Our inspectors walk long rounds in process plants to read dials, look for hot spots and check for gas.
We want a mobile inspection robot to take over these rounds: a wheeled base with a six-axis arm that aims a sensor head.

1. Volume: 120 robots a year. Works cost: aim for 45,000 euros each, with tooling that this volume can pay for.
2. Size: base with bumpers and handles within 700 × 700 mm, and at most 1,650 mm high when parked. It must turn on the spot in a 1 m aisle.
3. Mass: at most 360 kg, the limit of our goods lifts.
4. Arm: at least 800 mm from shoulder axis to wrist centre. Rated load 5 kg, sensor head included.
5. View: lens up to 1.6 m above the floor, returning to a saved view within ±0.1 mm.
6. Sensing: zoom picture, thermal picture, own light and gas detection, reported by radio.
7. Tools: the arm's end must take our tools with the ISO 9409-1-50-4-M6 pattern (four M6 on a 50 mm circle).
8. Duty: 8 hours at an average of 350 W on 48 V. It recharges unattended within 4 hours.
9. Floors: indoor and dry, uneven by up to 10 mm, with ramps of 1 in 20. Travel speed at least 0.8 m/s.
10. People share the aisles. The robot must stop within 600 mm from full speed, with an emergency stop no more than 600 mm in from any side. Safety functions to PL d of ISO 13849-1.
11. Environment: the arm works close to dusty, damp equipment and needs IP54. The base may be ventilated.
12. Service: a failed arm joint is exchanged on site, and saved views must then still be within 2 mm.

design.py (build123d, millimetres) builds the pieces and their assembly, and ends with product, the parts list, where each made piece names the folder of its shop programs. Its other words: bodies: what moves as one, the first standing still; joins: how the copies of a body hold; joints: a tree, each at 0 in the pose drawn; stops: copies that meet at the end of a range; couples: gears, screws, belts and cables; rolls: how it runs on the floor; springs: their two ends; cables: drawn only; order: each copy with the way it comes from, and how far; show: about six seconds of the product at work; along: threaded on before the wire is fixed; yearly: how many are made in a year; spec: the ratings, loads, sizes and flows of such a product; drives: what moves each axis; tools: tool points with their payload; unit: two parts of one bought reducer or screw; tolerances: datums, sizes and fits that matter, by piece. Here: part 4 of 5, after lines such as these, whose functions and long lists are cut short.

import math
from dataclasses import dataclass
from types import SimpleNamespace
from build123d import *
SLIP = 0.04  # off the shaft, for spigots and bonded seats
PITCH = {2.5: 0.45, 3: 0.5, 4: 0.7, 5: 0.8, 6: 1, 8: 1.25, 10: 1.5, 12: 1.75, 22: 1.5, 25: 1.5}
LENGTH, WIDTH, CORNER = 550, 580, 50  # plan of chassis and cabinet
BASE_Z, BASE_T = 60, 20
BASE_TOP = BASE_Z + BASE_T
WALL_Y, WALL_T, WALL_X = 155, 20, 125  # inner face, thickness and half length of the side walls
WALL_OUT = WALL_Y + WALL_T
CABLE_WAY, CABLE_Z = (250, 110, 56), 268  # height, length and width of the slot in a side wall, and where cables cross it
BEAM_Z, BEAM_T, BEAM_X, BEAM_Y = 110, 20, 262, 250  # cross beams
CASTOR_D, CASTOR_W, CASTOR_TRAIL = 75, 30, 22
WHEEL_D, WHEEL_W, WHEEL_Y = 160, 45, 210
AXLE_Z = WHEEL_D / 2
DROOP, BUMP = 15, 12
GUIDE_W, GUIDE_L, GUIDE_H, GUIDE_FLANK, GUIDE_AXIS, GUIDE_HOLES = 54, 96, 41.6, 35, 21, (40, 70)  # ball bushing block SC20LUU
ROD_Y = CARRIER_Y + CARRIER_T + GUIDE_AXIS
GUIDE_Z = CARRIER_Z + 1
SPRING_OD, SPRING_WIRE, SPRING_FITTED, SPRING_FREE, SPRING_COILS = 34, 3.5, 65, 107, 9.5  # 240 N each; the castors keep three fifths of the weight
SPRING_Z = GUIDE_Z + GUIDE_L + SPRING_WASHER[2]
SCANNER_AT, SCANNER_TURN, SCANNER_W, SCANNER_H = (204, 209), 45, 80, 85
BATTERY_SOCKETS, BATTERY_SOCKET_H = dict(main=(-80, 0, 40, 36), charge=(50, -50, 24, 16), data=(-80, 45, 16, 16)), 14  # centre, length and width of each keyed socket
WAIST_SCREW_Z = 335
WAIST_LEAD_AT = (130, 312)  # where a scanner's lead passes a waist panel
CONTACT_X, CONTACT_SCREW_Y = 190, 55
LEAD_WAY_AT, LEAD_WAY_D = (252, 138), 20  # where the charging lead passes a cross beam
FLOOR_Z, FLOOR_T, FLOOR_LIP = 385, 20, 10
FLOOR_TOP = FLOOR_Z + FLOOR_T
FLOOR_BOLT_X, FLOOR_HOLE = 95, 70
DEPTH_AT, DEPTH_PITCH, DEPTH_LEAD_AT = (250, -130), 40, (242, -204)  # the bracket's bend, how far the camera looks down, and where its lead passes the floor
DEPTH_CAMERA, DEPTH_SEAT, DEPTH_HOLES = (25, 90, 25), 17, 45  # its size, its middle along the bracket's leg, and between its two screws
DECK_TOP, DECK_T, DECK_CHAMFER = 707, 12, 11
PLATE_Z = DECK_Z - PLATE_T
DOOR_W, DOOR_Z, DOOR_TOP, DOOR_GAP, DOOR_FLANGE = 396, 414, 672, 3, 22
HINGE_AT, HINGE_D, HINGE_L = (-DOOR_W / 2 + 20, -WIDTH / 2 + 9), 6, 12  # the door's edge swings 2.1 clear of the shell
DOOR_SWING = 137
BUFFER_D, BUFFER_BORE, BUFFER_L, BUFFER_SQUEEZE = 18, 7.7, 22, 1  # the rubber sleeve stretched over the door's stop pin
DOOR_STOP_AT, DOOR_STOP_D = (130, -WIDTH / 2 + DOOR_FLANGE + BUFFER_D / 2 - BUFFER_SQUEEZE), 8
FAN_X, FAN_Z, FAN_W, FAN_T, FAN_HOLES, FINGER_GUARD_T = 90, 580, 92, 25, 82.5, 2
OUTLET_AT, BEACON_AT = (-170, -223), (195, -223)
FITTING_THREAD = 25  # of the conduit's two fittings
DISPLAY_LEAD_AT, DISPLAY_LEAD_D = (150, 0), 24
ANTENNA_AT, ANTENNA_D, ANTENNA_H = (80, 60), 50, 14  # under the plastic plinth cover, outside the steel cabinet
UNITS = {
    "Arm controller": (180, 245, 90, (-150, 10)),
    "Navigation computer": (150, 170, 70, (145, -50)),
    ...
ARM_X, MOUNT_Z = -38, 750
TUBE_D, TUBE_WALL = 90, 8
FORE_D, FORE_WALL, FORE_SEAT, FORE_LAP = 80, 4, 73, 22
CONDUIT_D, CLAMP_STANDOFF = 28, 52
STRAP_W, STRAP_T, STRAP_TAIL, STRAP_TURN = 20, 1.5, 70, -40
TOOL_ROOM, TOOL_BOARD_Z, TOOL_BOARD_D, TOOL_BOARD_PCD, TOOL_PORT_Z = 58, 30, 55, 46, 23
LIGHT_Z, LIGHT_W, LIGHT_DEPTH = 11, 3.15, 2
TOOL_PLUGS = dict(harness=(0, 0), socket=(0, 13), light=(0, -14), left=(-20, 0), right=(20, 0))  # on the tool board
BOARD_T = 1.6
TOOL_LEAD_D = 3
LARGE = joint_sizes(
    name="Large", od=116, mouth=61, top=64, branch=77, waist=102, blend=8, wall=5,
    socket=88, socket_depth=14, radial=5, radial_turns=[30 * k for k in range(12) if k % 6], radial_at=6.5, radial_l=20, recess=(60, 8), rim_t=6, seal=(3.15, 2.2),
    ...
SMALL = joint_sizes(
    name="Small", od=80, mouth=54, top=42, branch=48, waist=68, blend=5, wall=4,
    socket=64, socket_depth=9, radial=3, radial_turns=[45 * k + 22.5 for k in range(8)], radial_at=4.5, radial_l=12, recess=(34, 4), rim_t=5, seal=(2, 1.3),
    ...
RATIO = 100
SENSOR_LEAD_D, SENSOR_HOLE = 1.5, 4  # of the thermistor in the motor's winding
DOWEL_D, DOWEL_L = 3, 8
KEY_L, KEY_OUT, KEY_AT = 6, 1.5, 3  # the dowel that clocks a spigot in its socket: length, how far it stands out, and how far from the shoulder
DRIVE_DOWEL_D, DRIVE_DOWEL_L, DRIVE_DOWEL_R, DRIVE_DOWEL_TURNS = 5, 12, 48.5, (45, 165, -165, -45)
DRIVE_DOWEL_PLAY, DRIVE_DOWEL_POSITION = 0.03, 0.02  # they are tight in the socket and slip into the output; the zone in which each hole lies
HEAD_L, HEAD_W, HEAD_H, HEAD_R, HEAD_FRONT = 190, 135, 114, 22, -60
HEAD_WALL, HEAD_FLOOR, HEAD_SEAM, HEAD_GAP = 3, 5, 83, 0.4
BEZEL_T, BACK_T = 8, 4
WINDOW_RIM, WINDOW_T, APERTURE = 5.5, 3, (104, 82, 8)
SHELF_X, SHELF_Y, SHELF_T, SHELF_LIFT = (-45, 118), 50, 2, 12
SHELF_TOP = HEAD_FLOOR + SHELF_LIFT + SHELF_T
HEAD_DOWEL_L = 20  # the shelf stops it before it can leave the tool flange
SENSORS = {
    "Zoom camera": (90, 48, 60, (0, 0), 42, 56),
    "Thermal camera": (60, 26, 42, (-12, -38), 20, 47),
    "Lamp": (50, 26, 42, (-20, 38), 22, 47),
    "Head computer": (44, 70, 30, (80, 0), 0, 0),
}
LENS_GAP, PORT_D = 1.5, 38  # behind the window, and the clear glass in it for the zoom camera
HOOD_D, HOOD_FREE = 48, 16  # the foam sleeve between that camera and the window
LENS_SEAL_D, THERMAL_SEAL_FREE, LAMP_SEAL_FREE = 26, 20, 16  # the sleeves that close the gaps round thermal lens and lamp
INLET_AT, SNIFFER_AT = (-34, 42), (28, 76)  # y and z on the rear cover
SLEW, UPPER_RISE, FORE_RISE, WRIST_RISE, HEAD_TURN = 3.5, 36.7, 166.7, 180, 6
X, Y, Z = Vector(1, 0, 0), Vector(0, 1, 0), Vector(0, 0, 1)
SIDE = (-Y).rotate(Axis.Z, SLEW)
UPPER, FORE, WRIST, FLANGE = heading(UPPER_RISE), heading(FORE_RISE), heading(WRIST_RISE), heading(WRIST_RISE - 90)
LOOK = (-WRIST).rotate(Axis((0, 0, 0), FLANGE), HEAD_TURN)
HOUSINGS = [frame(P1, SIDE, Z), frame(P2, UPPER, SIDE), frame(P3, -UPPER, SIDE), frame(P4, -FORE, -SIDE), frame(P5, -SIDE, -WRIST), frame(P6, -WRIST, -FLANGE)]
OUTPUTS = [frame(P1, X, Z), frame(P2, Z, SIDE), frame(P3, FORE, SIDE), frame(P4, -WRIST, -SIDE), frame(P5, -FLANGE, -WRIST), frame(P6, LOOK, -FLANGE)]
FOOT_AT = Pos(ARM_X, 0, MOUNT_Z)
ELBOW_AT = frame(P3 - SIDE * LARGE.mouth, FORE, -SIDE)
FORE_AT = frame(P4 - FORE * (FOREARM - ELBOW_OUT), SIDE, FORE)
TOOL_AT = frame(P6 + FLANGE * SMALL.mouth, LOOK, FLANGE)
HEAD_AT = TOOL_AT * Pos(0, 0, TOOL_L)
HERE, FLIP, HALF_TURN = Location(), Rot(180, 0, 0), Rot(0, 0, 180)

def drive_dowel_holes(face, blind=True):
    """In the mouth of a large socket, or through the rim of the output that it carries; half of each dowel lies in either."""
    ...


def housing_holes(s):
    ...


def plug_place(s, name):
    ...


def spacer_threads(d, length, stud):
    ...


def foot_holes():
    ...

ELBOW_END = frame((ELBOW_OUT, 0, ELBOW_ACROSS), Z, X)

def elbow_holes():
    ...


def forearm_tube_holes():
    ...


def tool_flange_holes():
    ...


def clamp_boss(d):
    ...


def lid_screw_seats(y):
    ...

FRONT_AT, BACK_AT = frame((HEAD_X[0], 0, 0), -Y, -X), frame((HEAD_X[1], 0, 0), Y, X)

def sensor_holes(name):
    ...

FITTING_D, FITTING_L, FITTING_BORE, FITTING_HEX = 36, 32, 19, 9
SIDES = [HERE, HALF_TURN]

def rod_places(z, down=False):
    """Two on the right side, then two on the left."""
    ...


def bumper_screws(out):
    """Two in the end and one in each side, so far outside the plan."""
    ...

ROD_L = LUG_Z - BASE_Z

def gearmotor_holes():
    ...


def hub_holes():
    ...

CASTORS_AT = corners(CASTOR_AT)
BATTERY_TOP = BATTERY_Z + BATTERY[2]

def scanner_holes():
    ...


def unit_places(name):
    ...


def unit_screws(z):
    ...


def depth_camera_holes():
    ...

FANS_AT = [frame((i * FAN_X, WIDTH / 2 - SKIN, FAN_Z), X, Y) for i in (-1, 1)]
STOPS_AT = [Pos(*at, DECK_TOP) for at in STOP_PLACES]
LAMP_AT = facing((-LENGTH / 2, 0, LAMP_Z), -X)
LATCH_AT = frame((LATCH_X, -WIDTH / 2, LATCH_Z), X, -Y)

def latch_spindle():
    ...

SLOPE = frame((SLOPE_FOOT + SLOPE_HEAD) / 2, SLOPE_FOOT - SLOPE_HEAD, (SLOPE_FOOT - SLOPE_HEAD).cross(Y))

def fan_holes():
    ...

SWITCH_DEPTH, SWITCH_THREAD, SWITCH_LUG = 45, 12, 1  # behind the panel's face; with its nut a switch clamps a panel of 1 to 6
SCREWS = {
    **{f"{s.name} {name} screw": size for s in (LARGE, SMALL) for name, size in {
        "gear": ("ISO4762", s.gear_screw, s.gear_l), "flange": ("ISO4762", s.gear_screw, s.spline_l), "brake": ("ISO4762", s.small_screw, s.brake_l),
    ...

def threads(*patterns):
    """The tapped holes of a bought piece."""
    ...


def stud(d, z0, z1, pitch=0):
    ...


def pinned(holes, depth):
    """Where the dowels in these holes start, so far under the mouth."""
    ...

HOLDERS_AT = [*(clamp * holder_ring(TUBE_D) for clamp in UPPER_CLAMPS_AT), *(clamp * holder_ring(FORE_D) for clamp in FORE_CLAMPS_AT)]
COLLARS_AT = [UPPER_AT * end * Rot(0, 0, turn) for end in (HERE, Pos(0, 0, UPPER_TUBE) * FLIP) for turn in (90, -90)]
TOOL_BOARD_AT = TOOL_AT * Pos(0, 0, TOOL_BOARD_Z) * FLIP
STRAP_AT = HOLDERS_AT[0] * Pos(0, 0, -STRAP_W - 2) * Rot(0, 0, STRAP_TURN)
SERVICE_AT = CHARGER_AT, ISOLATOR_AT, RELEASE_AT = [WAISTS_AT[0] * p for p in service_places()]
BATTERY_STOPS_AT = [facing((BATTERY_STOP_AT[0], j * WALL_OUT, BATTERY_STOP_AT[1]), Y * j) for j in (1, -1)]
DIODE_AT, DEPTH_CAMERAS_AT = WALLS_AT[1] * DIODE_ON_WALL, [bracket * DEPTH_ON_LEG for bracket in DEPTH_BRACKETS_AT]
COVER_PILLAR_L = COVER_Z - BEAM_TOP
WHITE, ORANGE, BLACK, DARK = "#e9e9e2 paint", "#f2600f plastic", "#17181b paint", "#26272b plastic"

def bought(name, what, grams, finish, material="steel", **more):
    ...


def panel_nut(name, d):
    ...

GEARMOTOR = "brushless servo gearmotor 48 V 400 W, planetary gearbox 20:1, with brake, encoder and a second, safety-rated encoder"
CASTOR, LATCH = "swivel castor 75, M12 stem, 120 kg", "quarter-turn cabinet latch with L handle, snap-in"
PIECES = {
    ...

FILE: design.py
    **bought("Wheel gearmotor", GEARMOTOR, 3900, DARK, threads=threads(gearmotor_holes())), **bought("Gearmotor output", GEARMOTOR, 450, "steel", threads=threads(hub_holes())),
    **bought("Drive wheel", "drive wheel 160 x 45, polyurethane tread on cast iron", 3300, "#7a2e22 plastic", "cast iron"),
    **bought("Castor head", CASTOR, 220, "zinc steel", threads=stud(12, BEAM_Z, BEAM_Z + 18)), **bought("Castor fork", CASTOR, 300, "zinc steel"), **bought("Castor wheel", CASTOR, 260, "#7a2e22 plastic", "PA6"),
    **bought("Bumper", "safety edge 32 x 12 on a steel back, formed to the chassis, two-channel switch", 900, "#3a3b3f rubber", "rubber EPDM"),
    **bought("Charging contacts", "two-pole sprung charging collector 60 V 30 A", 380, "copper", "copper"),
    **bought("Battery", "LiFePO4 battery pack 48 V 72 Ah, 15 cells, with handles, management board, protection, thermistor, shunt and charge gauge on CAN, 100 A fuse, and a charge port fused at 40 A",
             34000, "#27406b paint"),
    **bought("Cover pillar", f"hexagon spacer M6 x {COVER_PILLAR_L}, male-female", 98, "zinc steel", threads=spacer_threads(6, COVER_PILLAR_L, 12)),
    **bought("Laser scanner", "safety laser scanner 270 degrees, 24 V 4 W", 520, "#121318 plastic", "plastic", threads=threads(scanner_holes())),
    **bought("Depth camera", "stereo depth camera 87 x 58 degrees, 0.2 to 3 m, USB, 5 V 2 W", 75, "#121318 plastic", "aluminium", threads=threads(depth_camera_holes())),
    **bought("Arm controller", "six-axis arm controller 48 V DC, 25 W, with separate logic supply, two safety processors, two-channel safety inputs and outputs, and arm supplies fused at 25 A and 2 A", 2600, "#d9d9d4 paint"),
    **bought("Navigation computer", "fanless industrial computer 24 V 35 W, with CAN and USB ports", 1900, DARK, "aluminium"),
    **bought("Wheel driver", "two-channel servo driver 48 V, 2 x 30 A peak, 24 V logic supply, safe torque off and brake outputs", 650, DARK, "aluminium"),
    **bought("Converter", "DC-DC converter 48 V to 24 V, 240 W, with outputs fused at 3 A each", 620, "aluminium", "aluminium"), **bought("Contactor", "DC contactor 60 V 100 A with mirror contact, coil 24 V 4 W", 380, DARK, "plastic"),
    **bought("Fuse block", "fuse block 80 V with return bar and fuses of 80, 10 and 5 A", 260, DARK, "plastic"), **bought("Shunt regulator", "shunt regulator 56 V with braking resistor and 100 A studs", 420, "aluminium", "aluminium"),
    **bought("Safety controller", "two-channel safety controller 24 V 5 W, PL d, with safe speed monitoring of two encoders", 420, "#e2b714 plastic", "plastic"), **bought("Router", "wireless router and switch 24 V 6 W, with a 30 W PoE port", 260, DARK, "aluminium"),
    **bought("Fan", "fan 92 x 25, 24 V 2 W, with thread inserts", 100, DARK, "plastic", threads=threads(fan_holes())),
    **bought("Inrush limiter", "solid-state inrush current limiter 60 V 100 A", 240, "aluminium", "aluminium"),
    **bought("Charge diode", "ideal diode module with two inputs, 80 V 40 A", 150, "aluminium", "aluminium"), **bought("Antenna", "self-adhesive puck antenna 50, 2.4 and 5 GHz", 45, DARK, "plastic"),
    **bought("Floor grommet", f"sleeve grommet for a {FLOOR_HOLE} hole", 6, "black rubber", "rubber EPDM"), **bought("Base grommet", f"sleeve grommet for a {LEAD_WAY_D} hole", 2, "black rubber", "rubber EPDM"),
    **bought("Waist grommet", f"short sleeve grommet for a {LEAD_WAY_D} hole", 1, "black rubber", "rubber EPDM"),
    **bought("Deck grommet", f"sleeve grommet for a {DISPLAY_LEAD_D} hole", 1, "black rubber", "rubber EPDM"), **bought("Wall grommet", f"edge strip for {WALL_T} plate, cut to length", 8, "black rubber", "rubber EPDM"),
    **bought("Finger guard", "wire finger guard 92", 25, "zinc steel"),
    **bought("Stop button", "one-piece emergency stop button 22 mm for panels of 1 to 6 mm, two opening contacts, 24 V", 55, "#c8201a plastic", "plastic", threads=stud(22, -SWITCH_LUG, -SWITCH_THREAD)),
    **bought("Isolator", "battery isolator switch 22 mm, 60 V 100 A", 110, "#c8201a plastic", "plastic", threads=stud(22, -SWITCH_LUG, -SWITCH_THREAD)),
    **bought("Brake release", "shrouded hold-to-run push button 22 mm, two closing contacts, 24 V", 40, "#e2b714 plastic", "plastic", threads=stud(22, -SWITCH_LUG, -SWITCH_THREAD)),
    **bought("Charging socket", "keyed two-pole panel socket 22 mm, 60 V 10 A", 35, DARK, "plastic", threads=stud(22, -SWITCH_LUG, -SWITCH_THREAD)),
    **panel_nut("Panel nut", 22), **panel_nut("Sensor nut", 16), **panel_nut("Conduit nut", FITTING_THREAD),
    **bought("Status lamp", "snap-in indicator lamp 8 mm, 24 V 0.3 W", 3, "#20253a plastic", "PA6"),
    **bought("Hinge screw", f"shoulder screw ISO 7379 {HINGE_D} x {HINGE_L}, M5", 6, "blackened steel", threads=stud(5, 0, -9.5)),
    **bought("Hinge spacer", "nylon spacer 6.2 x 10 x 9", 1, "white plastic", "PA6"),
    **bought("Door buffer", f"soft rubber sleeve {BUFFER_BORE} x {BUFFER_D} x {BUFFER_L}", 5, "black rubber", "rubber EPDM"),
    **bought("Latch body", LATCH, 15, DARK, "PA6"), **bought("Latch handle", LATCH, 55, DARK, "zinc", threads=threads(latch_spindle())), **bought("Latch cam", "cranked latch cam 50 with lead-in ramps, 7 mm square", 22, "zinc steel"),
    **bought("Conduit fitting", f"straight conduit fitting 28, M{FITTING_THREAD} x 1.5", 22, "#34333a plastic", "PA6", threads=stud(FITTING_THREAD, 0, -DECK_T)),
    **bought("Conduit strap", f"hook-and-loop strap {STRAP_W} x 200", 3, "#4a5064 plastic", "fabric"),
    **bought("Conduit elbow", f"elbow conduit fitting 28, M{FITTING_THREAD} x 1.5", 32, "#34333a plastic", "PA6", threads=stud(FITTING_THREAD, 0, -10)),
    **bought("Beacon", "dome beacon with buzzer, M22 x 1.5, 24 V 1 W", 35, "#d8d6de plastic", "PC", threads=stud(22, 0, -24)),
    **bought("Display", "self-adhesive touch display 8 inch, 24 V 5 W", 300, "#1c1d22 plastic", "glass"),
    **bought("Upper arm clamp", "rubber-lined pipe clamp 90 with M8 boss", 130, "#38383a rubber", threads=threads(clamp_boss(TUBE_D))),
    **bought("Forearm clamp", "rubber-lined pipe clamp 80 with M8 boss", 120, "#38383a rubber", threads=threads(clamp_boss(FORE_D))),
    **bought("Conduit holder", "rubber-lined conduit clamp 28 on an M8 stud", 55, "#55555a paint", threads=[{"male": True, "d": 8, "pitch": PITCH[8], "from": [18 - CLAMP_STANDOFF, 0, 0], "to": [8 - CLAMP_STANDOFF, 0, 0]}]),
    **bought("Light ring", "silicone LED light ring 76 x 3, 24 V 0.5 W", 3, "#e6e8ee plastic", "silicone"),
    **bought("Teach button", "push button M10 x 1, 24 V", 6, DARK, "plastic", threads=stud(10, 0, -10, 1)),
    **bought("Tool socket", "M8 eight-pin panel socket, M10 x 1 body, 24 V 1.5 A", 8, "blackened steel", "brass", threads=stud(10, 0, -10, 1)),
    **bought("Shelf post", f"hexagon spacer M4 x {SHELF_LIFT}, male-female", 4, "brass", "brass", threads=spacer_threads(4, SHELF_LIFT, HEAD_FLOOR)),
    **bought("Zoom camera", "30x zoom block camera 12 V 4 W", 270, DARK, "aluminium", threads=threads(sensor_holes("Zoom camera"))),
    **bought("Thermal camera", "thermal camera core 640 x 512 with germanium lens, 5 V 1.5 W", 90, "#2a2a48 paint", "aluminium", threads=threads(sensor_holes("Thermal camera"))),
    **bought("Camera glass", f"optical window {PORT_D} x {WINDOW_T}, anti-reflection coated on both faces", 8, "clear", "glass"),
    **bought("Lens hood", f"black foam sleeve {SENSORS['Zoom camera'][4]} x {HOOD_D}, {HOOD_FREE} long when free", 1, "black rubber", "foam"),
    **bought("Thermal camera seal", f"closed-cell foam sleeve {SENSORS['Thermal camera'][4]} x {LENS_SEAL_D}, {THERMAL_SEAL_FREE} long when free", 1, "black rubber", "foam"),
    **bought("Lamp seal", f"closed-cell foam sleeve {SENSORS['Lamp'][4]} x {LENS_SEAL_D}, {LAMP_SEAL_FREE} long when free", 1, "black rubber", "foam"),
    **bought("Lamp", "LED spot lamp with a sealed front lens, 24 V 3 W", 70, DARK, "aluminium", threads=threads(sensor_holes("Lamp"))),
    **bought("Head computer", "video encoder and sensor hub 4 W, fed by PoE, with 24 V, 12 V and 5 V outputs", 110, "aluminium", "aluminium", threads=threads(sensor_holes("Head computer"))),
    **bought("Gas sensor", "gas sensor with sintered cap, M16 x 1.5, 24 V 0.5 W", 45, "blackened steel", "stainless steel", threads=stud(16, 0, -18, 1.5)),
    "Latch washer": {"bought": "ISO7089 M4"}, "Spring washer": {"bought": "ISO7089 M20"}, "Clinch nut": {"bought": "CLINCH M4"},
    "Drive dowel": {"bought": f"ISO2338 {DRIVE_DOWEL_D}x{DRIVE_DOWEL_L}"}, "Small output dowel": {"bought": f"ISO2338 {DOWEL_D}x{KEY_L}"},
    "Link dowel": {"bought": f"ISO2338 {DOWEL_D}x{KEY_L}"}, "Forearm dowel": {"bought": f"ISO2338 {DOWEL_D}x{DOWEL_L}"},
    "Door stop": {"bought": f"ISO2338 {DOOR_STOP_D}x32"}, "Foot dowel": {"bought": "ISO2338 6x20"}, "Head dowel": {"bought": f"ISO2338 6x{HEAD_DOWEL_L}"},
    **{name: {"bought": f"{standard} M{d}x{length}"} for name, (standard, d, length) in SCREWS.items()},
}
for hidden in ("Large socket screw", "Small socket screw", "Forearm screw", "Hatch screw"):
    PIECES[hidden]["finish"] = WHITE  # heads painted to match


def copies(name, count, batch=0):
    return [f"{name}-{batch * count + k + 1}" for k in range(count)]


def way(place, local=Z):
    """A direction of a frame, in the product's coordinates."""
    return list(((place * Pos(local)).position - place.position))


def put(names, direction, travel):
    return {"put": [names] if isinstance(names, str) else names, "from": list(direction), "travel": travel}


def screw_in(names, places, travel=30):
    """One step for each screw, along its own axis."""
    return [put(name, way(place), travel) for name, place in zip(names, places)]


class Joint:
    """The copies, joins and assembly steps of the arm's joint k, counted from 0 at the base."""

    def __init__(self, k):
        self.k, self.s, self.at = k, (LARGE, SMALL)[k // 3], HOUSINGS[k]
        self.name, self.up, self.down = f"J{k + 1}", way(self.at), way(self.at, -Z)
        self.counts = {"bearing outer ring": 2, "bearing inner ring": 2, "pillar": 4, "tube grommet": 2, "harness plug": 2, "encoder head": 2, "output dowel": k // 3,
                       "brake screw": 3, "gear screw": self.s.gear_n, "flange screw": self.s.gear_n, "board screw": 4, "cap screw": 4}

    def all(self, *pieces):
        return [c for piece in pieces for c in copies(f"{self.s.name} {piece}", self.counts.get(piece, 1), self.k % 3)]

    def __call__(self, piece, n=0):
        return self.all(piece)[n]

    def case(self):
        return self.all("housing", "motor frame", "dowel", "stator", "bearing outer ring", "snap ring", "wave spring", "shaft seal", "end plate", "pillar", "brake", "brake screw", "encoder head", "flexspline",
                        "crossed roller outer race", "gear screw", "drive board", "board screw", "cap", "cap ring", "cap screw") + self.grommets() + self.plugs()

    def grommets(self):
        return self.all("lead grommet", "thermistor grommet")

    def plugs(self):
        return self.all("harness plug", "motor plug", "brake plug", "thermistor plug")

    def drive_dowels(self):
        """Those in the socket that carries this large joint's output."""
        return copies("Drive dowel", len(DRIVE_DOWEL_TURNS), self.k)

    def rotor(self):
        return self.all("motor shaft", "rotor", "bearing inner ring", "brake disc", "encoder hub", "tube bearing outer ring", "motor encoder ring", "wave generator")

    def output(self):
        return self.all("output flange", "output dowel", "circular spline", "crossed roller inner race", "joint seal", "cable tube", "tube bearing inner ring", "tube grommet", "flange screw", "output encoder ring")

    def joins(self):
        j, shaft = self, self("motor shaft")
        return [[j("stator"), j("motor frame"), "glue"], [j("rotor"), shaft, "glue"], [j("motor encoder ring"), j("encoder hub"), "glue"], [j("encoder hub"), shaft, "press"],
                [j("output encoder ring"), j("cable tube"), "press"], [j("tube bearing inner ring"), j("cable tube"), "press"], *([pin, j("output flange"), "press"] for pin in j.all("output dowel")),
                [j("wave generator"), shaft, "press"], [j("brake disc"), shaft, "press"], [j("cable tube"), j("output flange"), "glue"], [j("dowel"), j("housing"), "press"],
                *([ring, shaft, "press"] for ring in j.all("bearing inner ring")), [j("bearing outer ring"), j("motor frame"), "press"],
                [j("shaft seal"), j("motor frame"), "press"], *([grommet, j("end plate"), "press"] for grommet in j.grommets()), *([grommet, j("cable tube"), "press"] for grommet in j.all("tube grommet")),
                *([part, j("drive board"), "solder"] for part in j.all("encoder head") + j.plugs())]

    def module(self):
        j, up, down, n = self, self.up, self.down, self.name
        bearing = lambda k: [j("bearing outer ring", k), j("bearing inner ring", k)]
        return {"group": n, "steps": [
            put(j("housing"), up, 10), put(j("dowel"), down, 60),
            {"group": f"{n} drive", "steps": [
                put(j("motor frame"), up, 10), put(bearing(0), up, 55), put(j("snap ring"), up, 50), put(j("stator"), up, 50),
                {"group": f"{n} rotor", "steps": [put(j("motor shaft"), up, 10), put(j("rotor"), up, 70)]}, put(f"@{n} rotor", up, 90), put(j("shaft seal"), down, 40),
                put(bearing(1), up, 45), put(j("wave spring"), up, 40), put(j("end plate"), up, 45), put(j.grommets(), up, 35),
                put(j.all("pillar"), up, 30), put(j.all("brake", "brake disc"), up, 35), put(j.all("brake screw"), up, 35),
                {"group": f"{n} hub", "steps": [put(j("encoder hub"), up, 10), put(j("motor encoder ring"), up, 10)]}, put(f"@{n} hub", up, 25),
                put(j.all("flexspline", "wave generator", "circular spline", "crossed roller outer race", "crossed roller inner race"), down, 45)]},
            put(f"@{n} drive", down, 125), put(j.all("gear screw"), down, 55),
            {"group": f"{n} output", "steps": [put(j("output flange"), up, 10), *(put(pin, way(OUTPUTS[j.k], X), 20) for pin in j.all("output dowel")),
                                               put(j("cable tube"), up, 20), put(j("joint seal"), up, 15)]},
            put(f"@{n} output", down, 125), put(j.all("flange screw"), down, 35), put(j.all("tube bearing outer ring", "tube bearing inner ring"), up, 40),
            put(j("output encoder ring"), up, 35), put(j("tube grommet"), down, 20), put(j("tube grommet", 1), up, 35),
            {"group": f"{n} board", "steps": [put(j("drive board"), up, 10), put(j.all("encoder head"), down, 15), put(j.plugs(), up, 15)]}, put(f"@{n} board", up, 40), put(j.all("board screw"), up, 30)]}

    def close(self):
        return [put(self("cap"), self.up, 15), put(self("cap ring"), self.up, 15), put(self.all("cap screw"), self.up, 20)]

    def socket_screws(self):
        """The screws through this joint's side branch."""
        names = copies(f"{self.s.name} socket screw", self.s.radial_n, self.k % 3 + (self.k < 3))
        return names, [self.at * p for p in housing_holes(self.s)["radial"].places]


JOINTS = J1, J2, J3, J4, J5, J6 = [Joint(k) for k in range(6)]
FOOT_SCREWS = copies("Large socket screw", LARGE.radial_n), [FOOT_AT * p for p in foot_holes()["radial"].places]
ELBOW_SCREWS = copies("Large socket screw", LARGE.radial_n, 4), [ELBOW_AT * p for p in elbow_holes()["radial"].places]
TOOL_SCREWS = copies("Small socket screw", SMALL.radial_n, 3), [TOOL_AT * p for p in tool_flange_holes()["radial"].places]
FORE_SCREWS = copies("Forearm screw", 12), [FORE_AT * p for p in forearm_tube_holes()["screw"].places]
HEAD_PIECES = ["Head dowel-1", "Head shell-1", *copies("Head bolt", 4), *copies("Shelf post", 4), "Sensor shelf-1", *copies("Shelf screw", 4), *(f"{name}-1" for name in SENSORS), *copies("Sensor screw", 8),
               "Bezel-1", "Window-1", "Camera glass-1", "Lens hood-1", "Thermal camera seal-1", "Lamp seal-1", "Rear cover-1", *copies("Head end screw", 8), "Gas sensor-1", "Sensor nut-1", "Conduit elbow-1", "Conduit nut-1", "Head lid-1", *copies("Lid screw", 4)]
WHEELS = (("right", 1, 1), ("left", 2, -1))  # name, copy number, side; the robot drives toward -x

BODIES = {
    "base": ["Base plate-1", *J1.output()],
    "shoulder": [*J1.case(), *J1.socket_screws()[0], *J2.drive_dowels(), *J2.output()],
    "upper arm": [*J2.case(), *J2.socket_screws()[0], "Upper arm tube-1", *copies("Link dowel", 2), *copies("Collar half", 4), *copies("Upper arm clamp", 2), *copies("Conduit holder", 2),
                  "Conduit strap-1", *J3.case(), *J3.socket_screws()[0]],
    "forearm": [*J3.output(), *J3.drive_dowels(), "Elbow-1", *ELBOW_SCREWS[0], "Forearm tube-1", "Forearm coupler-1", *FORE_SCREWS[0], *copies("Forearm dowel", 2), "Link dowel-3",
                *copies("Forearm clamp", 2), *copies("Conduit holder", 2, 1), *J4.case(), *J4.socket_screws()[0]],
    "wrist 1": [*J4.output(), *J5.case(), *J5.socket_screws()[0]],
    "wrist 2": [*J5.output(), *J6.case(), *J6.socket_screws()[0]],
    "head": [*J6.output(), "Tool flange-1", *TOOL_SCREWS[0], "Light ring-1", *copies("Teach button", 2), "Tool socket-1", "Tool board-1", *copies("Tool board screw", 2), *HEAD_PIECES],
    **{f"{j.name} rotor": j.rotor() for j in JOINTS},
    **{f"{side} carrier": [f"Wheel carrier-{n}", *copies("Guide block", 2, n - 1), *copies("Guide screw", 8, n - 1), *copies("Spring washer", 2, n - 1), f"Wheel gearmotor-{n}",
                           *copies("Gearmotor screw", 4, n - 1)] for side, n, _ in WHEELS},
    **{f"{side} wheel": [f"Gearmotor output-{n}", f"Drive wheel-{n}", *copies("Wheel screw", 4, n - 1)] for side, n, _ in WHEELS},
    **{f"castor fork {n}": [f"Castor fork-{n}"] for n in range(1, 5)},
    **{f"castor wheel {n}": [f"Castor wheel-{n}"] for n in range(1, 5)},
    "door": ["Door-1", "Latch body-1"],
    "latch": ["Latch handle-1", "Latch cam-1", "Latch washer-1", "Latch screw-1"],
}
LINKS = list(BODIES)[:7]
# Each axis: the direction that counts as positive, the travel either way from its middle, and where it stands from that middle
# The ranges are the joints' own. The conduit is fixed at both ends, as on any arm with an outside dress, and the controller's limits keep the arm within its slack:
# from the pose as drawn, J1 -120 to +10, J2 -50 to +55, J3 -130 to +30, J4 -130 to +130, J5 -140 to +35 and J6 -180 to +55. The chassis turns for the rest
# Within these limits head, links and plinth can still meet, so the controller also checks every move, by hand or by program, against their envelopes and the cabinet's, and stops 10 mm short
AXES = [(Z, 175, SLEW), (SIDE, 175, UPPER_RISE - 90), (SIDE, 160, FORE_RISE - UPPER_RISE), (SIDE, 175, WRIST_RISE - FORE_RISE), (WRIST, 175, 90), (FLANGE, 175, HEAD_TURN)]


def hinge(name, parent, child, at, axis, **more):
    return {"name": name, "type": "hinge", "on": parent, "moves": child, "at": list(at), "axis": list(axis), **more}


def carrier(k):
    """The link that holds the housing of joint k."""
    return LINKS[k + (k < 2)]


def drive_unit(n, j):
    out, pair = Y * j, lambda name: copies(name, 2, n - 1)
    return [
        {"group": f"drive {n}", "steps": [
            put(f"Wheel carrier-{n}", out, 10), put(pair("Guide block"), out, 20), put(copies("Guide screw", 8, n - 1), out, 60),
            put([f"Wheel gearmotor-{n}", f"Gearmotor output-{n}"], -out, 50), put(copies("Gearmotor screw", 4, n - 1), out, 40), put(f"Drive wheel-{n}", out, 30), put(copies("Wheel screw", 4, n - 1), out, 50)]},
        put(f"@drive {n}", out, 280), put(pair("Spring washer"), out, 100), put(pair("Wheel spring"), out, 100), put(pair("Guide rod"), -Z, ROD_L + 40), put(pair("Rod screw"), Z, 50),
        put(f"Wheel guard-{n}", out, 20), put(pair("Guard screw"), out, 20), put(f"Laser scanner-{n}", Z, 20), put(pair("Scanner screw"), -Z, 30)]


def chassis_cover(n, j):
    return [
        {"group": f"cover {n}", "steps": [put(f"Skirt-{n}", Z, 10), put(f"Clinch nut-{2 * n - 1}", Y * j, 10), put(f"Clinch nut-{2 * n}", -Y * j, 10), put(f"Chassis top-{n}", Z, 20)]},
        put(f"@cover {n}", X * j, 300), put(copies("Cover screw", 2, n - 1), Z, 30)]


def depth_camera(n):
    view = DEPTH_CAMERAS_AT[n - 1]
    return [{"group": f"depth camera {n}", "steps": [put(f"Camera bracket-{n}", Z, 10), put(f"Depth camera-{n}", way(view), 20), put(copies("Depth camera screw", 2, n - 1), way(view, -Z), 15)]},
            put(f"@depth camera {n}", -Z, 20), put(copies("Bracket screw", 2, n - 1), -Z, 55)]


AHEAD = -LOOK
ORDER = [
    put("Base plate-1", Z, 10), put(copies("Sleeper", 2), Z, 40), put(copies("Side wall", 2), Z, 40), put(copies("Cross beam", 2), Z, 300),
    *(put([*copies("Spring lug", 2, n - 1), f"Scanner bracket-{n}"], Y * j, 130) for _, n, j in WHEELS),
    put("Wall grommet-1", Y, 30), put("Wall grommet-2", -Y, 30), {"put": ["Base grommet-1"], "path": [[0, 0, BASE_T + 2], [0, 300, 0]]},
    *(put([f"Castor head-{n}", f"Castor fork-{n}", f"Castor wheel-{n}"], -Z, 90) for n in range(1, 5)),
    put("Charging contacts-1", -Z, 20), put(copies("Contact screw", 2), -Z, 30), put("Charge diode-1", Y, 20), put(copies("Diode screw", 2), Y, 60),
    *(step for _, n, j in WHEELS for step in drive_unit(n, j)),
    put("Bumper-1", X, 260), put("Bumper-2", -X, 260), *screw_in(copies("Bumper screw", 8), [side * p for side in SIDES for p in bumper_screws(0)]),
    put("Battery tray-1", -X, 560), put("Battery-1", -X, 560), put(copies("Battery screw", 4), Z, 140), *screw_in(copies("Battery stop", 2), BATTERY_STOPS_AT, 60), put(copies("Cover pillar", 4), Z, 30),
    {"group": "service panel", "steps": [put("Service panel-1", X, 10), put(["Charging socket-1", "Isolator-1", "Brake release-1"], X, 60), put(copies("Panel nut", 3), -X, 60)]},
    {"put": ["@service panel"], "path": [[3, 0, 0], [0, 0, 130]]}, {"put": ["Waist panel-1"], "path": [[-3, 0, 0], [0, 0, 130]]},
    *(step for _, n, j in WHEELS for step in (put(copies("Waist screw", 2, n - 1), X * j, 20), put(f"Waist grommet-{n}", X * j, 20))),
    *chassis_cover(1, 1), *chassis_cover(2, -1),
    *(step for n, j in ((1, 1), (2, -1)) for step in (put(f"Seam plate-{n}", Y * j, 20), put(copies("Hatch screw", 2, n - 1), Y * j, 20))),
    {"group": "cabinet frame", "steps": [put("Cabinet floor-1", Z, 10), put(copies("Post", 4), Z, 20), put("Door stop-1", Z, 30), put("Door buffer-1", Z, 30),
                                         put(["Floor grommet-1", "Base grommet-2", "Base grommet-3"], Z, 30), *depth_camera(1), *depth_camera(2)]},
    put("@cabinet frame", Z, 30), put(copies("Floor bolt", 4), Z, 45),
    put([c for name in UNITS for c in copies(name, len(unit_places(name)))], Z, 280), put(copies("Unit screw", len(unit_screws(0))), Z, 280),
    put("Cabinet shell-1", Z, 320),
    *(step for n in (1, 2) for step in ({"group": f"fan {n}", "steps": [put(f"Fan-{n}", Y, 10), put(f"Finger guard-{n}", -Y, 10), put(copies("Fan screw", 4, n + 1), -Y, 20)]}, put(f"@fan {n}", Z, 170))),
    put(copies("Fan screw", 8), Y, 20), put("Status lamp-1", -X, 25),
    {"group": "door", "steps": [put("Door-1", -Y, 10), put(["Latch body-1", "Latch handle-1"], -Y, 30)]},
    put("Hinge spacer-1", Z, 30), put("@door", -Y, 60), {"put": ["Hinge screw-1"], "path": [[0, 0, 30], [0, 60, 0], [0, 0, 270]]},
    *({"put": [name], "path": [[0, 30, 0], [-20, 0, 0], [0, 0, 180]]} for name in ("Latch cam-1", "Latch washer-1", "Latch screw-1")),
    put("Arm plate-1", Z, 100), put(copies("Post bolt", 4), Z, 50),
    {"put": ["Hinge screw-2"], "path": [[0, 0, -30], [0, 60, 0], [0, 0, 90]]},
    {"group": "deck", "steps": [put("Deck-1", Z, 10), put([*copies("Stop button", 2), "Conduit fitting-1"], Z, 60), put(["Panel nut-4", "Panel nut-5"], -Z, 50)]},
    put("@deck", Z, 60), put(copies("Deck screw", 4), Z, 35), put(["Beacon-1", "Deck grommet-1", "Antenna-1"], Z, 35),
    {"group": "riser", "steps": [put("Riser-1", Z, 10), put("Foot dowel-1", Z, 20)]}, put("@riser", Z, 30),
    {"group": "foot", "steps": [put("Foot-1", Z, 10), put(J1.drive_dowels(), Z, 15)]}, put("@foot", Z, 20), put(copies("Foot bolt", 4), Z, 100),
    put("Plinth cover-1", Z, 140), put(copies("Plinth screw", 6), Z, 20), put("Display-1", way(SLOPE), 20),
    # The two shoulder joints are screwed together first, since the plinth would stand under the lower screws
    {"group": "shoulder", "steps": [J1.module(), put("@J1", Z, 30), put(J2.drive_dowels(), SIDE, 15), J2.module(), put("@J2", SIDE, 30), *screw_in(*J1.socket_screws())]},
    put("@shoulder", Z, 30), *screw_in(*FOOT_SCREWS),
    {"group": "upper arm tube", "steps": [put("Upper arm tube-1", UPPER, 10), put("Upper arm clamp-1", UPPER, 250), put("Upper arm clamp-2", UPPER, 110), put(copies("Link dowel", 2), SIDE, 20)]},
    put("@upper arm tube", UPPER, 30), *screw_in(*J2.socket_screws()),
    J3.module(), put("@J3", UPPER, 30), *screw_in(*J3.socket_screws()),
    *(put(name, way(place, X), 70) for name, place in zip(copies("Collar half", 4), COLLARS_AT)),
    {"group": "elbow", "steps": [put("Elbow-1", -SIDE, 10), put(J3.drive_dowels(), SIDE, 15)]}, put("@elbow", -SIDE, 30), *screw_in(*ELBOW_SCREWS),
    put("Forearm tube-1", FORE, 40), put("Forearm coupler-1", FORE, 40), put([*copies("Forearm dowel", 2), "Link dowel-3"], -SIDE, 20), *screw_in(*FORE_SCREWS),
    put("Forearm clamp-1", FORE, 260), put("Forearm clamp-2", FORE, 105),
    *(put(f"Conduit holder-{k + 1}", way(place, X), 20) for k, place in enumerate(HOLDERS_AT)), {"put": ["Conduit strap-1"], "in_place": "wound"},
    J4.module(), put("@J4", FORE, 25), *screw_in(*J4.socket_screws()),
    J5.module(), put("@J5", SIDE, 25), *screw_in(*J5.socket_screws()),
    J6.module(), put("@J6", WRIST, 25), *screw_in(*J6.socket_screws()),
    {"group": "tool flange", "steps": [
        put("Tool flange-1", FLANGE, 10), put("Light ring-1", -FLANGE, 25), put("Tool board-1", -FLANGE, 40), put(copies("Tool board screw", 2), -FLANGE, 45),
        *screw_in(["Teach button-1", "Tool socket-1", "Teach button-2"], [TOOL_AT * p for p in tool_flange_holes()["port"].places], 20), put("Head dowel-1", FLANGE, 20)]},
    put("@tool flange", FLANGE, 25), *screw_in(*TOOL_SCREWS),
    *(step for j in JOINTS for step in j.close()),
    put("Head shell-1", FLANGE, 20), put(copies("Head bolt", 4), FLANGE, 100), put(copies("Shelf post", 4), FLANGE, 100),
    {"group": "sensors", "steps": [put("Sensor shelf-1", FLANGE, 10), put([f"{name}-1" for name in SENSORS], FLANGE, 20), put(copies("Sensor screw", 8), -FLANGE, 20), put(["Lens hood-1", "Thermal camera seal-1", "Lamp seal-1"], AHEAD, 20)]},
    put("@sensors", FLANGE, 90), put(copies("Shelf screw", 4), FLANGE, 80),
    # A 1.5 mm bead of butyl goes under the lid, behind bezel and rear cover, and under each joint cap's brim
    # The lid goes on first, as it would scrape off the other two beads if it slid in between them; the rear cover's leads are plugged in through the open end
    put("Head lid-1", FLANGE, 60), *screw_in(copies("Lid screw", 4), [HEAD_AT * p for p in lid_screw_seats(HEAD_W / 2)], 20),
    put("Bezel-1", AHEAD, 25), put(copies("Head end screw", 4), AHEAD, 25),
    {"group": "window", "steps": [put("Window-1", AHEAD, 10), put("Camera glass-1", AHEAD, 10)]}, put("@window", AHEAD, 20),
    {"group": "rear cover", "steps": [put("Rear cover-1", LOOK, 10), put(["Gas sensor-1", "Conduit elbow-1"], LOOK, 30), put(["Sensor nut-1", "Conduit nut-1"], AHEAD, 25)]},
    put("@rear cover", LOOK, 30), put(copies("Head end screw", 4, 1), LOOK, 25),
]

# Supply rails; the copper is given for each pole
#   48 V main: battery, 72 Ah, with its own 100 A fuse -> isolator -> fuse block; single cores of 16 mm2. Nothing else feeds the cabinet, so the isolator makes it dead on the dock too
#   48 V drives, 80 A fuse: fuse block -> two contactors in series -> inrush limiter -> shunt regulator -> arm controller (25 A) and wheel driver (2 x 21 A); single cores of 16 mm2
#   48 V standing, 5 A fuse, 1 mm2: fuse block -> arm controller's logic, and from there, fused at 2 A, the joints' logic and encoders and the tool board; a stop doesn't cut it
#   48 V charging, 30 A, single cores of 6 mm2, all in the chassis: contacts -> charge diode -> the battery's charge port with its 40 A fuse. The diode keeps the contacts dead on the way
#     and needs no supply, so the robot charges when it is flat or switched off too, at the dock or from the charging socket (10 A, 1.5 mm2)
#   48 V converter, 10 A fuse, 1.5 mm2 -> 24 V, 3 A and 0.5 mm2 each: navigation computer (display, beacon, depth cameras), router (head, by PoE), safety controller (scanners, contactors), wheel driver's logic and brakes, fans
# The arm's harness, from board to board, in thin-walled ETFE cores, each with the standing supply and an RS-485 pair
#   Arm controller to J3: 4 x 0.75 mm2 on four contacts, 25 A. J3 to J6: 0.75 mm2, behind the 7 A fuse on J3's board. J6 to the tool board: standing supply only, 0.34 mm2
# Who drives and reads what
#   J1 to J3: motor 14 A rms at peak torque, J4 to J6: 4 A; each on its joint's drive board, which also switches the brake (from the drive rail, 24 V by pulse width) and reads both encoder rings
#     Thermistors in the winding and beside the transistors bring a joint to rest on its brake at 110 and 90 C
#   The arm controller shares its 1.2 kW among the axes; the tool board feeds socket, buttons and light ring
#   Wheel motors with their brakes and encoders: wheel driver, one hybrid cable each, 1.5 mm2. Their safety encoders: safety controller, a screened lead each
#   The battery's gauge counts the charge through its shunt, and reports it with cell voltages and temperature to the navigation computer by CAN
#     8 h take 2800 of its 3456 Wh; the robot turns back to the dock at 20%
#   Status lamp: arm controller. Cameras, lamp and gas sensor: head computer, with power and Ethernet through the conduit
# Stops: each input reaches the safety controller in two channels, and it has a lead to each contactor, to the arm controller and to the wheel driver
#   Scanners: the drives ramp down and hold under power, and their standstill is watched in two channels (category 3)
#     Behind the robot the stop field reaches 150 mm further, past the parked elbow and conduit
#     Each drive board has a second processor with its own regulator, read head and transceiver, which cuts the gate drivers' supply and the brake's coil unless its permit is renewed every 10 ms
#     Both processors report in numbered, checked telegrams. The arm controller's two safety processors compare them, and signal "standstill" and "arm folded" on two-channel outputs
#     The safety controller reads the wheels' speed from their safety encoders itself. A movement, a disagreement or a missing telegram drops the contactors
#   Stop buttons and bumpers: the drives ramp down, then both contactors drop, the wheels' torque is switched off and all eight brakes close; the mirror contacts are read before a restart
#   The wheels get more than 0.3 m/s only while both channels report the arm folded over the deck, and never more than 0.8
#   Depth cameras, by USB to the navigation computer: they see the floor from 0.1 to 1.8 m beyond each bumper, and the robot's whole width from 0.25 m on
#     Whatever stands 50 mm high there stops it; from 0.8 m/s that takes 0.25 s and 250 mm of braking, 450 mm in all
#   Brake release, while it is held: with the contactors open, the wheel driver lifts the wheels' brakes, or the arm controller feeds 1 A of its standing supply to the drive rail and lifts a joint's
# The harness goes through the cable tubes with bare crimped contacts, which are then clicked into their plugs; there its cores fan out and bend singly
def point(body, place, at, heading_to):
    return [body, list((place * Pos(at)).position), way(place, Vector(heading_to).normalized())]


def backward(points):
    return [[body, at, [-v for v in to]] for body, at, to in reversed(points)]


def cable(d, points, finish="black rubber"):
    return {"d": d, "finish": finish, "through": points}


def plug_end(j, name, kind):
    """Where the wires leave a plug of a joint's board."""
    _, ahead, _, height, _ = j.s.plugs[kind]
    return point(carrier(j.k), j.at * plug_place(j.s, name), (ahead, 0, height / 2), X)


def inside(j, *points):
    return [point(carrier(j.k), j.at, at, to) for at, to in points]


def through_tube(j):
    """From a joint's board down its cable tube, and out of the output flange."""
    s = j.s
    return [plug_end(j, "tube", "harness"), *inside(j, ((0, 0, s.z_board - s.board[1] / 3), -Z)), point(LINKS[j.k + (j.k >= 2)], j.at, (0, 0, s.z_tube), -Z)]


def through_branch(j, into_link=False):
    """From a joint's board through the notch, past the motor, and into the side branch."""
    s, d = j.s, j.s.harness
    notch, beside, mouth = (s.board[0] - s.notch) / 2 + 1.2 * d, (s.sleeve + d + 1) / 2, s.branch - s.spigot + s.recess[1]
    return [plug_end(j, "branch", "harness"), *inside(j, ((notch - 3.2 * d, -0.7 * d, s.z_board + 1.9 * d), X), ((notch, -0.7 * d, s.z_board), (0.25, 0, -1)), ((beside, 0, mouth - beside), (0.1, 0, -1)),
                                                      *[((mouth, 0, 0), X)] * into_link)]


def joint_leads(j):
    """The leads of motor, thermistor and brake come up through the board's notch."""
    s, r, d = j.s, j.s.board[0] / 2, j.s.lead_d
    through_plate = lambda turn: [(Vector(s.lead_r, 0, z).rotate(Axis.Z, turn), Z) for z in (s.z_spigot - 1.5, s.z_brake + 3)]
    motor = inside(j, *through_plate(0), ((r - s.notch / 4, d, s.z_board), Z), ((r - s.notch / 4 - 3.5 * d, d, s.z_board + 3 * d), -X))
    sensor = inside(j, *through_plate(s.sensor_turn), ((r - s.notch / 6, s.notch / 3, s.z_board), Z))
    brake = inside(j, (Vector(s.brake / 2 - 1.5, 0, s.z_brake + s.brake_t).rotate(Axis.Z, -32), Z), ((r - s.notch / 5, -s.notch / 3, s.z_board), Z))
    return [cable(size, run + backward([plug_end(j, name, name)]), f"{colour} rubber")
            for size, run, name, colour in ((d, motor, "motor", "red"), (SENSOR_LEAD_D, sensor, "thermistor", "white"), (2, brake, "brake", "blue"))]

def tool_plug(name):
    return point("head", TOOL_BOARD_AT, (*TOOL_PLUGS[name], BOARD_T), -Z)


def base_run(d, *points, finish="black rubber"):
    return cable(d, [point("base", HERE, at, to) for at, to in points], finish)


def socket_of(name, along=0, across=0, copy=0):
    return unit_places(name)[copy].position + Vector(along, across, UNITS[name][2] + 8)


def link(d, a, b, finish="black rubber"):
    """A lead from one socket in the cabinet over to another."""
    middle, span = (a + b) / 2, Vector(b.X - a.X, b.Y - a.Y, 0)
    return base_run(d, (a, Z), ((middle.X, middle.Y, max(a.Z, b.Z) + 4 * d + span.length / 8), span), (b, -Z), finish=finish)


def down_from(socket, x, y):
    """From a socket in the cabinet through the hole in its floor."""
    return [(socket, Z), (((socket.X + x) / 2, (socket.Y + y) / 2, socket.Z + 50), (x - socket.X, y - socket.Y, 0)), ((x, y, FLOOR_TOP + 45), -Z), ((x, y, FLOOR_Z - 10), -Z)]


def to_wall(d, socket, place, depth):
    """From a socket in the cabinet to the back of something in its wall."""
    return cable(d, [point("base", HERE, socket, Z), point("base", place, (0, 0, -depth - 25), Z), point("base", place, (0, 0, -depth), Z)])


def to_service_panel(place, y=0):
    """The last stretch to the back of a switch in the rear of the waist."""
    return (place * Pos(y, 0, -SWITCH_DEPTH)).position, X


def on_side(j, *points):
    """Points of a run on the right side, or turned half round for the left."""
    return [(Vector(at).rotate(Axis.Z, 90 - 90 * j), Vector(to).rotate(Axis.Z, 90 - 90 * j)) for at, to in points]


def wheel_cable(side, j, d, socket, hole, i, finish="black rubber"):
    """Out through the side wall's cable way, and back through its arch, on side i of the gearbox."""
    run = base_run(d, *down_from(socket, j * hole[0], j * hole[1]),
                   *on_side(j, ((20 * i, 70, 295), (0, 1, -0.4)), ((22 * i, WALL_Y, CABLE_Z - 1), Y), ((30 * i, WALL_OUT + 27, 222), -Z), ((44 * i, WALL_Y + 12, 138), (0, -0.5, -1))), finish=finish)
    run["through"] += [point(f"{side} carrier", HERE, at, to) for at, to in on_side(j, ((47 * i, 125, 110), (0.25 * i, -1, -0.2)), ((60 * i, 88, 104), -Y), ((30 * i, 55, 100), -X * i))]
    return run


def bumper_lead(j):
    return base_run(4, *down_from(socket_of("Safety controller", 14 + 4 * j, 6), -j * 4, j * 10), *on_side(
        j, ((32, 80, 290), (0, 1, -0.3)), ((34, WALL_Y + WALL_T / 2, CABLE_Z), (0, 1, -0.1)), ((55, 270, 190), -Z), ((70, 274, BASE_TOP + 20), -Z), ((70, WIDTH / 2 - 1, BASE_Z - 6), Y)))


def depth_lead(n, j):
    """From a depth camera's end up through the cabinet's floor."""
    x, y, socket = j * DEPTH_LEAD_AT[0], j * DEPTH_LEAD_AT[1], socket_of("Navigation computer", -46 + 8 * j, -6)
    camera = (DEPTH_CAMERAS_AT[n - 1] * Pos(0, DEPTH_CAMERA[1] / 2, DEPTH_CAMERA[2] / 2)).position
    return base_run(4, (camera, -Y * j), ((x, y, FLOOR_Z), Z), ((x, y, FLOOR_TOP + 60), Z), (((x + socket.X) / 2, (y + socket.Y) / 2, socket.Z + 90), (socket.X - x, socket.Y - y, 0)), (socket, -Z))


def scanner_lead(j):
    out = X.rotate(Axis.Z, SCANNER_TURN)
    return base_run(4, *down_from(socket_of("Safety controller", 32 + 4 * j, 6), -j * 4, j * 16), *on_side(
        j, ((WALL_X - 20, *WAIST_LEAD_AT), X), ((WALL_X + 6, *WAIST_LEAD_AT), X), (Vector(*SCANNER_AT, WAIST_LEAD_AT[1]) - out * SCANNER_W / 2, out)))


def battery_socket(name, along=0, across=0):
    x, y, *_ = BATTERY_SOCKETS[name]
    return x + along, y + across, BATTERY_TOP + BATTERY_SOCKET_H


def diode_socket(along):
    return (DIODE_AT * Pos(along, 0, UNITS["Charge diode"][2] + 8)).position, Y


def charging_core(k, finish):
    """One of the two cores, from the charge diode over the battery and down to the contacts."""
    route = (((38, -25, 310), (0.4, 1, -0.6)), ((110, 40, BATTERY_TOP + 9), (1, 0.6, 0)), ((215, 110, BATTERY_TOP + 9), (1, 0.7, 0)), ((*LEAD_WAY_AT, 215), -Z), ((*LEAD_WAY_AT, BEAM_Z + 6), -Z),
             ((218, 122, BASE_TOP + 12), (-1, -1, 0)), ((CONTACT_X, 30, BASE_TOP + 16), -Y), ((CONTACT_X, 0, BASE_TOP - 8), -Z), ((CONTACT_X, 0, BASE_Z), -Z))
    return base_run(CHARGING_D, diode_socket(3 * k - 14), *((Vector(at) + Vector(3 * k, -2 * k), to) for at, to in route), finish=finish)


def head_lead(name):
    length, _, height, centre, *_ = SENSORS[name]
    hub = SENSORS["Head computer"]
    return cable(3, [point("head", HEAD_AT, (centre[0] + length / 2, centre[1], SHELF_TOP + height - 4), X), point("head", HEAD_AT, (hub[3][0] - 8, centre[1] * 0.6, SHELF_TOP + hub[2]), -Z)])


def conduit():
    """It is fast in both fittings and in every holder, so nothing is drawn out or pushed back; the three free bows between them bend with the arm."""
    mouth, deck = HEAD_AT * BACK_AT * Pos(*INLET_AT, BACK_T + 22), Pos(*OUTLET_AT, DECK_TOP)
    held = lambda body, k: [point(body, HOLDERS_AT[k], (0, 0, z), Z) for z in (-14, 14)]
    return cable(CONDUIT_D, [
        point("base", deck, (0, 0, FITTING_HEX), Z), point("base", deck, (0, 0, FITTING_L - 2), Z),
        point("base", HERE, (-115, -255, 815), (0.9, -0.4, 0.25)), point("shoulder", HERE, (10, -255, 795), (0.85, 0.5, 0)), point("upper arm", HERE, (70, -195, 840), (0.4, 0.55, 0.75)),
        point("upper arm", STRAP_AT, (0, 0, -STRAP_W / 2), Z), held("upper arm", 0)[1], *held("upper arm", 1),
        point("upper arm", HERE, (375, -125, 992), (0.6, 1, 0)), point("forearm", HERE, (325, -45, 1045), (-1, 0.3, 0.6)), *held("forearm", 2), *held("forearm", 3),
        point("forearm", HERE, (-85, -30, 1145), (-0.5, -0.85, -0.2)), point("wrist 1", HERE, (-140, -105, 1090), (-0.5, -0.8, -0.3)), point("wrist 2", HERE, (-160, -200, 1110), (0.15, -0.75, 0.65)),
        point("wrist 2", HERE, (-120, -230, 1210), (0.5, 0.2, 0.85)), point("head", HERE, (-60, -165, 1270), (0.55, 0.75, 0.4)),
        point("head", mouth, (0, -FITTING_L - 4, 0), Y), point("head", mouth, (0, -4, 0), Y)], "#3a3940 plastic")


RED, POLES = "red rubber", ((1, "red rubber"), (-1, "black rubber"))
MAIN_D, CHARGING_D = 8, 5.2  # single cores of 16 and 6 mm2
CABLES = [
    conduit(),
    # The arm's harness, from board to board
    cable(LARGE.harness, [point("base", HERE, socket_of("Arm controller", 60), Z), point("base", HERE, (ARM_X, 0, PLATE_Z - 30), Z), *backward(through_tube(J1))]),
    cable(LARGE.harness, through_branch(J1) + backward(through_tube(J2))),
    cable(LARGE.harness, through_branch(J2, True) + backward(through_branch(J3, True))),
    cable(SMALL.harness, [*through_tube(J3), point("forearm", ELBOW_AT, (22, 0, 60), (1, 0, 1)), point("forearm", ELBOW_AT * ELBOW_END, (0, 0, 10), Z), *backward(through_branch(J4, True))]),
    cable(SMALL.harness, through_tube(J4) + backward(through_branch(J5))),
    cable(SMALL.harness, through_tube(J5) + backward(through_branch(J6))),
    cable(TOOL_LEAD_D, [*through_tube(J6), tool_plug("harness")]),
    *(lead for j in JOINTS for lead in joint_leads(j)),
    *(cable(d, [point("head", TOOL_AT * port, (0, 0, -10), -Z), tool_plug(name)]) for port, (name, d) in zip(tool_flange_holes()["port"].places, (("left", 1.5), ("socket", TOOL_LEAD_D), ("right", 1.5)))),
    cable(1.5, [*(point("head", TOOL_AT, (0, r, LIGHT_Z + LIGHT_W / 2), -Y) for r in (SMALL.r - LIGHT_DEPTH, TOOL_ROOM / 2 - 3)), tool_plug("light")]),
    # Head
    *(head_lead(name) for name in ("Zoom camera", "Thermal camera", "Lamp")),
    cable(3, [point("head", HEAD_AT * BACK_AT, (*SNIFFER_AT, -14), -Z), point("head", HEAD_AT, (92, SNIFFER_AT[0], SHELF_TOP + SENSORS["Head computer"][2]), -Z)]),
    cable(8, [point("head", HEAD_AT * BACK_AT, (*INLET_AT, 20), -Z), point("head", HEAD_AT, (102, INLET_AT[0] + 4, INLET_AT[1]), -X)]),
    base_run(8, (socket_of("Router", 25), Z), ((-70, -170, 560), (-1, -0.6, 0.4)), ((*OUTLET_AT, PLATE_Z), Z), ((*OUTLET_AT, DECK_TOP + FITTING_HEX), Z)),
    # Battery and drive rail
    base_run(MAIN_D, (battery_socket("main", 0, -8), Z), ((-5, -48, WAIST_SCREW_Z + 10), X), to_service_panel(ISOLATOR_AT, -5), finish=RED),
    base_run(MAIN_D, *down_from(socket_of("Fuse block", -26, 6), 14, 20), to_service_panel(ISOLATOR_AT, 5), finish=RED),
    base_run(MAIN_D, *down_from(socket_of("Fuse block", -26, -6), -24, -4), (battery_socket("main", 0, 8), -Z)),
    link(MAIN_D, socket_of("Fuse block", 10, -6), socket_of("Contactor", -12), RED), link(MAIN_D, socket_of("Contactor", 12), socket_of("Contactor", -12, copy=1), RED),
    link(MAIN_D, socket_of("Contactor", 12, copy=1), socket_of("Inrush limiter", 15), RED), link(MAIN_D, socket_of("Inrush limiter", -15), socket_of("Shunt regulator", 0, -6), RED),
    link(MAIN_D, socket_of("Fuse block", 24, 6), socket_of("Shunt regulator", 0, 6)),
    *(link(MAIN_D, socket_of("Shunt regulator", 22 * i + 5 * k), socket_of(name, along + 5 * k), finish) for k, finish in POLES for name, i, along in (("Arm controller", -1, 30), ("Wheel driver", 1, -50))),
    # Charging, and the supplies that a stop doesn't cut
    *(charging_core(k, finish) for k, finish in POLES), base_run(7, diode_socket(16), to_service_panel(CHARGER_AT)),
    *(base_run(CHARGING_D, diode_socket(3 * k + 2), (battery_socket("charge", 3 * k), -Z), finish=finish) for k, finish in POLES),
    link(7, socket_of("Fuse block", 2, 6), socket_of("Converter", 32)), link(6, socket_of("Fuse block", 12, 6), socket_of("Arm controller", -10)),
    *(link(4, socket_of("Converter", 8 * k - 12), socket_of(name, -25)) for k, name in enumerate(("Navigation computer", "Router", "Safety controller", "Wheel driver"))),
    *(to_wall(3, socket_of("Converter", -30 + 6 * k), place, FAN_T) for k, place in enumerate(FANS_AT)),
    # Signals
    *(link(4, socket_of("Navigation computer", 12 * k), socket_of(name, 8, -6), "blue rubber") for k, name in enumerate(("Arm controller", "Wheel driver", "Router", "Safety controller"))),
    to_wall(3, socket_of("Arm controller", -60), LAMP_AT, 14), to_wall(3, socket_of("Navigation computer", 55), Pos(*BEACON_AT, DECK_TOP), 24),
    base_run(5, (socket_of("Navigation computer", -10), Z), ((*DISPLAY_LEAD_AT, PLATE_Z - 20), Z), ((*DISPLAY_LEAD_AT, DECK_TOP + 10), Z), (SLOPE.position, way(SLOPE))),
    base_run(3, (socket_of("Router", 40), Z), ((DISPLAY_LEAD_AT[0] - 2, 6, PLATE_Z - 30), Z), ((DISPLAY_LEAD_AT[0] - 2, 6, DECK_TOP + 6), Z), ((135, 35, DECK_TOP + 24), (-1, 2, 0)),
             ((ANTENNA_AT[0] + ANTENNA_D / 2, ANTENNA_AT[1], DECK_TOP + ANTENNA_H / 2), -X)),
    base_run(5, *down_from(socket_of("Navigation computer", -62, 6), -27, 6), (battery_socket("data"), -Z), finish="blue rubber"), *(depth_lead(n, j) for _, n, j in WHEELS),
    *(wheel_cable(side, j, 10, socket_of("Wheel driver", 20 + j * 20, 6), (-18, 16), -1) for side, _, j in WHEELS),
    # The stop circuit
    *(link(5, socket_of("Safety controller", 7 * k - 34, 6), socket, "yellow rubber")
      for k, socket in enumerate((socket_of("Contactor", 0, 8), socket_of("Contactor", 0, 8, copy=1), socket_of("Arm controller", -30), socket_of("Wheel driver", 58)))),
    *(to_wall(4, socket_of("Safety controller", 20 + 8 * k, -6), place, SWITCH_DEPTH) for k, place in enumerate(STOPS_AT)),
    base_run(4, *down_from(socket_of("Safety controller", -8, -6), 4, 26), to_service_panel(RELEASE_AT), finish="yellow rubber"),
    *(wheel_cable(side, j, 5, socket_of("Safety controller", 4 * j - 22, -6), (4, 18), 1, "yellow rubber") for side, _, j in WHEELS),
    *(lead(j) for lead in (scanner_lead, bumper_lead) for j in (1, -1)),
]


def drive_dowel_tolerances(face, spigot=False):
    """The dowels' holes are placed from the face that seats, and from the socket or spigot that centres the joint."""
    at = lambda place: [round(v, 2) + 0 for v in place.position]
    register = at(face * (Pos(-(LARGE.socket - SLIP) / 2, 0, LARGE.radial_at) if spigot else Pos(-LARGE.socket / 2, 0, -LARGE.radial_at)))
    holes = [at(p) for p in pinned(drive_dowel_holes(face), DRIVE_DOWEL_L / 4)]
    return {"datums": [at(face * Pos(-DRIVE_DOWEL_R, 0)), register, holes[0]], "features": [{"at": hole, "size": "H7", "position": DRIVE_DOWEL_POSITION} for hole in holes]}


product = {
    "name": "Mobile inspection robot with a six-axis arm",
    "yearly": 120,
    "pieces": PIECES,
    "bodies": BODIES,
    "joins": [
        *(join for j in JOINTS for join in j.joins()),
        # MIG fillet welds
        *([c, "Base plate-1", "weld"] for c in copies("Side wall", 2) + copies("Sleeper", 2)),
        *([beam, wall, "weld"] for beam in copies("Cross beam", 2) for wall in copies("Side wall", 2)),
        *([f"{a}-{n}", f"{b}-{n}", "weld"] for a, b in (("Cross beam", "Sleeper"), ("Scanner bracket", "Side wall"), ("Chassis top", "Skirt")) for n in (1, 2)),
        *([lug, f"Side wall-{n}", "weld"] for n in (1, 2) for lug in copies("Spring lug", 2, n - 1)),
        *([post, "Cabinet floor-1", "weld"] for post in copies("Post", 4)),
        *([pin, "Upper arm tube-1", "press"] for pin in copies("Link dowel", 2)), ["Link dowel-3", "Forearm coupler-1", "press"],
        *([pin, socket, "press"] for j, socket in ((J1, "Foot-1"), (J2, J1("housing")), (J3, "Elbow-1")) for pin in j.drive_dowels()),
        ["Forearm dowel-1", "Elbow-1", "press"], ["Forearm dowel-2", "Forearm coupler-1", "press"],
        ["Door stop-1", "Cabinet floor-1", "press"], ["Door buffer-1", "Door stop-1", "press"], ["Foot dowel-1", "Riser-1", "press"], ["Head dowel-1", "Tool flange-1", "press"],
        *([nut, f"Skirt-{n}", "press"] for n in (1, 2) for nut in copies("Clinch nut", 2, n - 1)),
        *([f"Wall grommet-{n}", f"Side wall-{n}", "press"] for n in (1, 2)),
        *([c, "Cabinet floor-1", "press"] for c in ("Floor grommet-1", "Base grommet-2", "Base grommet-3")), ["Base grommet-1", "Base plate-1", "press"], ["Deck grommet-1", "Deck-1", "press"],
        ["Waist grommet-1", "Service panel-1", "press"], ["Waist grommet-2", "Waist panel-1", "press"],
        ["Cabinet shell-1", "Cabinet floor-1", "glue"],  # a bead of polyurethane in the rebate
        ["Camera glass-1", "Window-1", "glue"],  # black silicone, which also keeps light out of the glass's edge
        # These sit on adhesive tape, which peels off for service
        *([c, "Upper arm tube-1", "glue"] for c in copies("Collar half", 4)), ["Display-1", "Plinth cover-1", "glue"], ["Antenna-1", "Deck-1", "glue"], ["Window-1", "Bezel-1", "glue"],
        ["Latch body-1", "Door-1", "snap"], ["Status lamp-1", "Cabinet shell-1", "snap"],
        *([c, "Upper arm tube-1", "clamp"] for c in copies("Upper arm clamp", 2)), *([c, "Forearm tube-1", "clamp"] for c in copies("Forearm clamp", 2)),
    ],
    "joints": [
        *(hinge(j.name, LINKS[j.k], LINKS[j.k + 1], j.at.position, axis, range=[round(-half - now, 1), round(half - now, 1)]) for j, (axis, half, now) in zip(JOINTS, AXES)),
        *(hinge(f"{j.name} rotor", carrier(j.k), f"{j.name} rotor", j.at.position, AXES[j.k][0]) for j in JOINTS),
        *({"name": f"{side} suspension", "type": "slide", "on": "base", "moves": f"{side} carrier", "at": [0, j * ROD_Y, GUIDE_Z + GUIDE_L / 2], "axis": list(Z), "range": [-DROOP, BUMP]} for side, _, j in WHEELS),
        *(hinge(f"{side} wheel", f"{side} carrier", f"{side} wheel", (0, j * (WHEEL_Y + WHEEL_W / 2), AXLE_Z), Y) for side, _, j in WHEELS),
        *(hinge(f"castor swivel {n}", "base", f"castor fork {n}", (at * Pos(0, 0, BEAM_Z - 12)).position, Z) for n, at in enumerate(CASTORS_AT, 1)),
        *(hinge(f"castor wheel {n}", f"castor fork {n}", f"castor wheel {n}", (at * Pos(CASTOR_TRAIL, 0, CASTOR_D / 2)).position, Y) for n, at in enumerate(CASTORS_AT, 1)),
        hinge("door", "base", "door", (*HINGE_AT, (DOOR_Z + DOOR_TOP) / 2), -Z, range=[0, DOOR_SWING], after={"latch": 90}),
        hinge("latch", "door", "latch", LATCH_AT.position, Y, range=[0, 90], holds_by=["Latch handle-1", "Latch body-1"]),
    ],
    "stops": [
        *({"joint": f"{side} suspension", "at": -DROOP, "between": [f"Wheel carrier-{n}", "Base plate-1"]} for side, n, _ in WHEELS),
        *({"joint": f"{side} suspension", "at": BUMP, "between": [f"Wheel carrier-{n}", f"Spring lug-{2 * n}"]} for side, n, _ in WHEELS),
        {"joint": "door", "at": 0, "between": ["Door-1", "Door buffer-1"]}, {"joint": "door", "at": DOOR_SWING, "between": ["Door-1", "Cabinet shell-1"]},
    ],
    # The flexspline stands with the housing and the circular spline is the output, so a rotor turns RATIO + 1 times
    "couples": [{"follows": f"{j.name} rotor", "drive": j.name, "ratio": (RATIO + 1) * (-1 if j.k < 2 else 1), "between": [j("wave generator"), j("circular spline")], "unit": True} for j in JOINTS],
    "springs": [{"copy": f"Wheel spring-{k + 1}", "from": [f"{WHEELS[k // 2][0]} carrier", list(foot.position)], "to": ["base", list(foot.position + Z * SPRING_FITTED)]} for k, foot in enumerate(rod_places(SPRING_Z))],
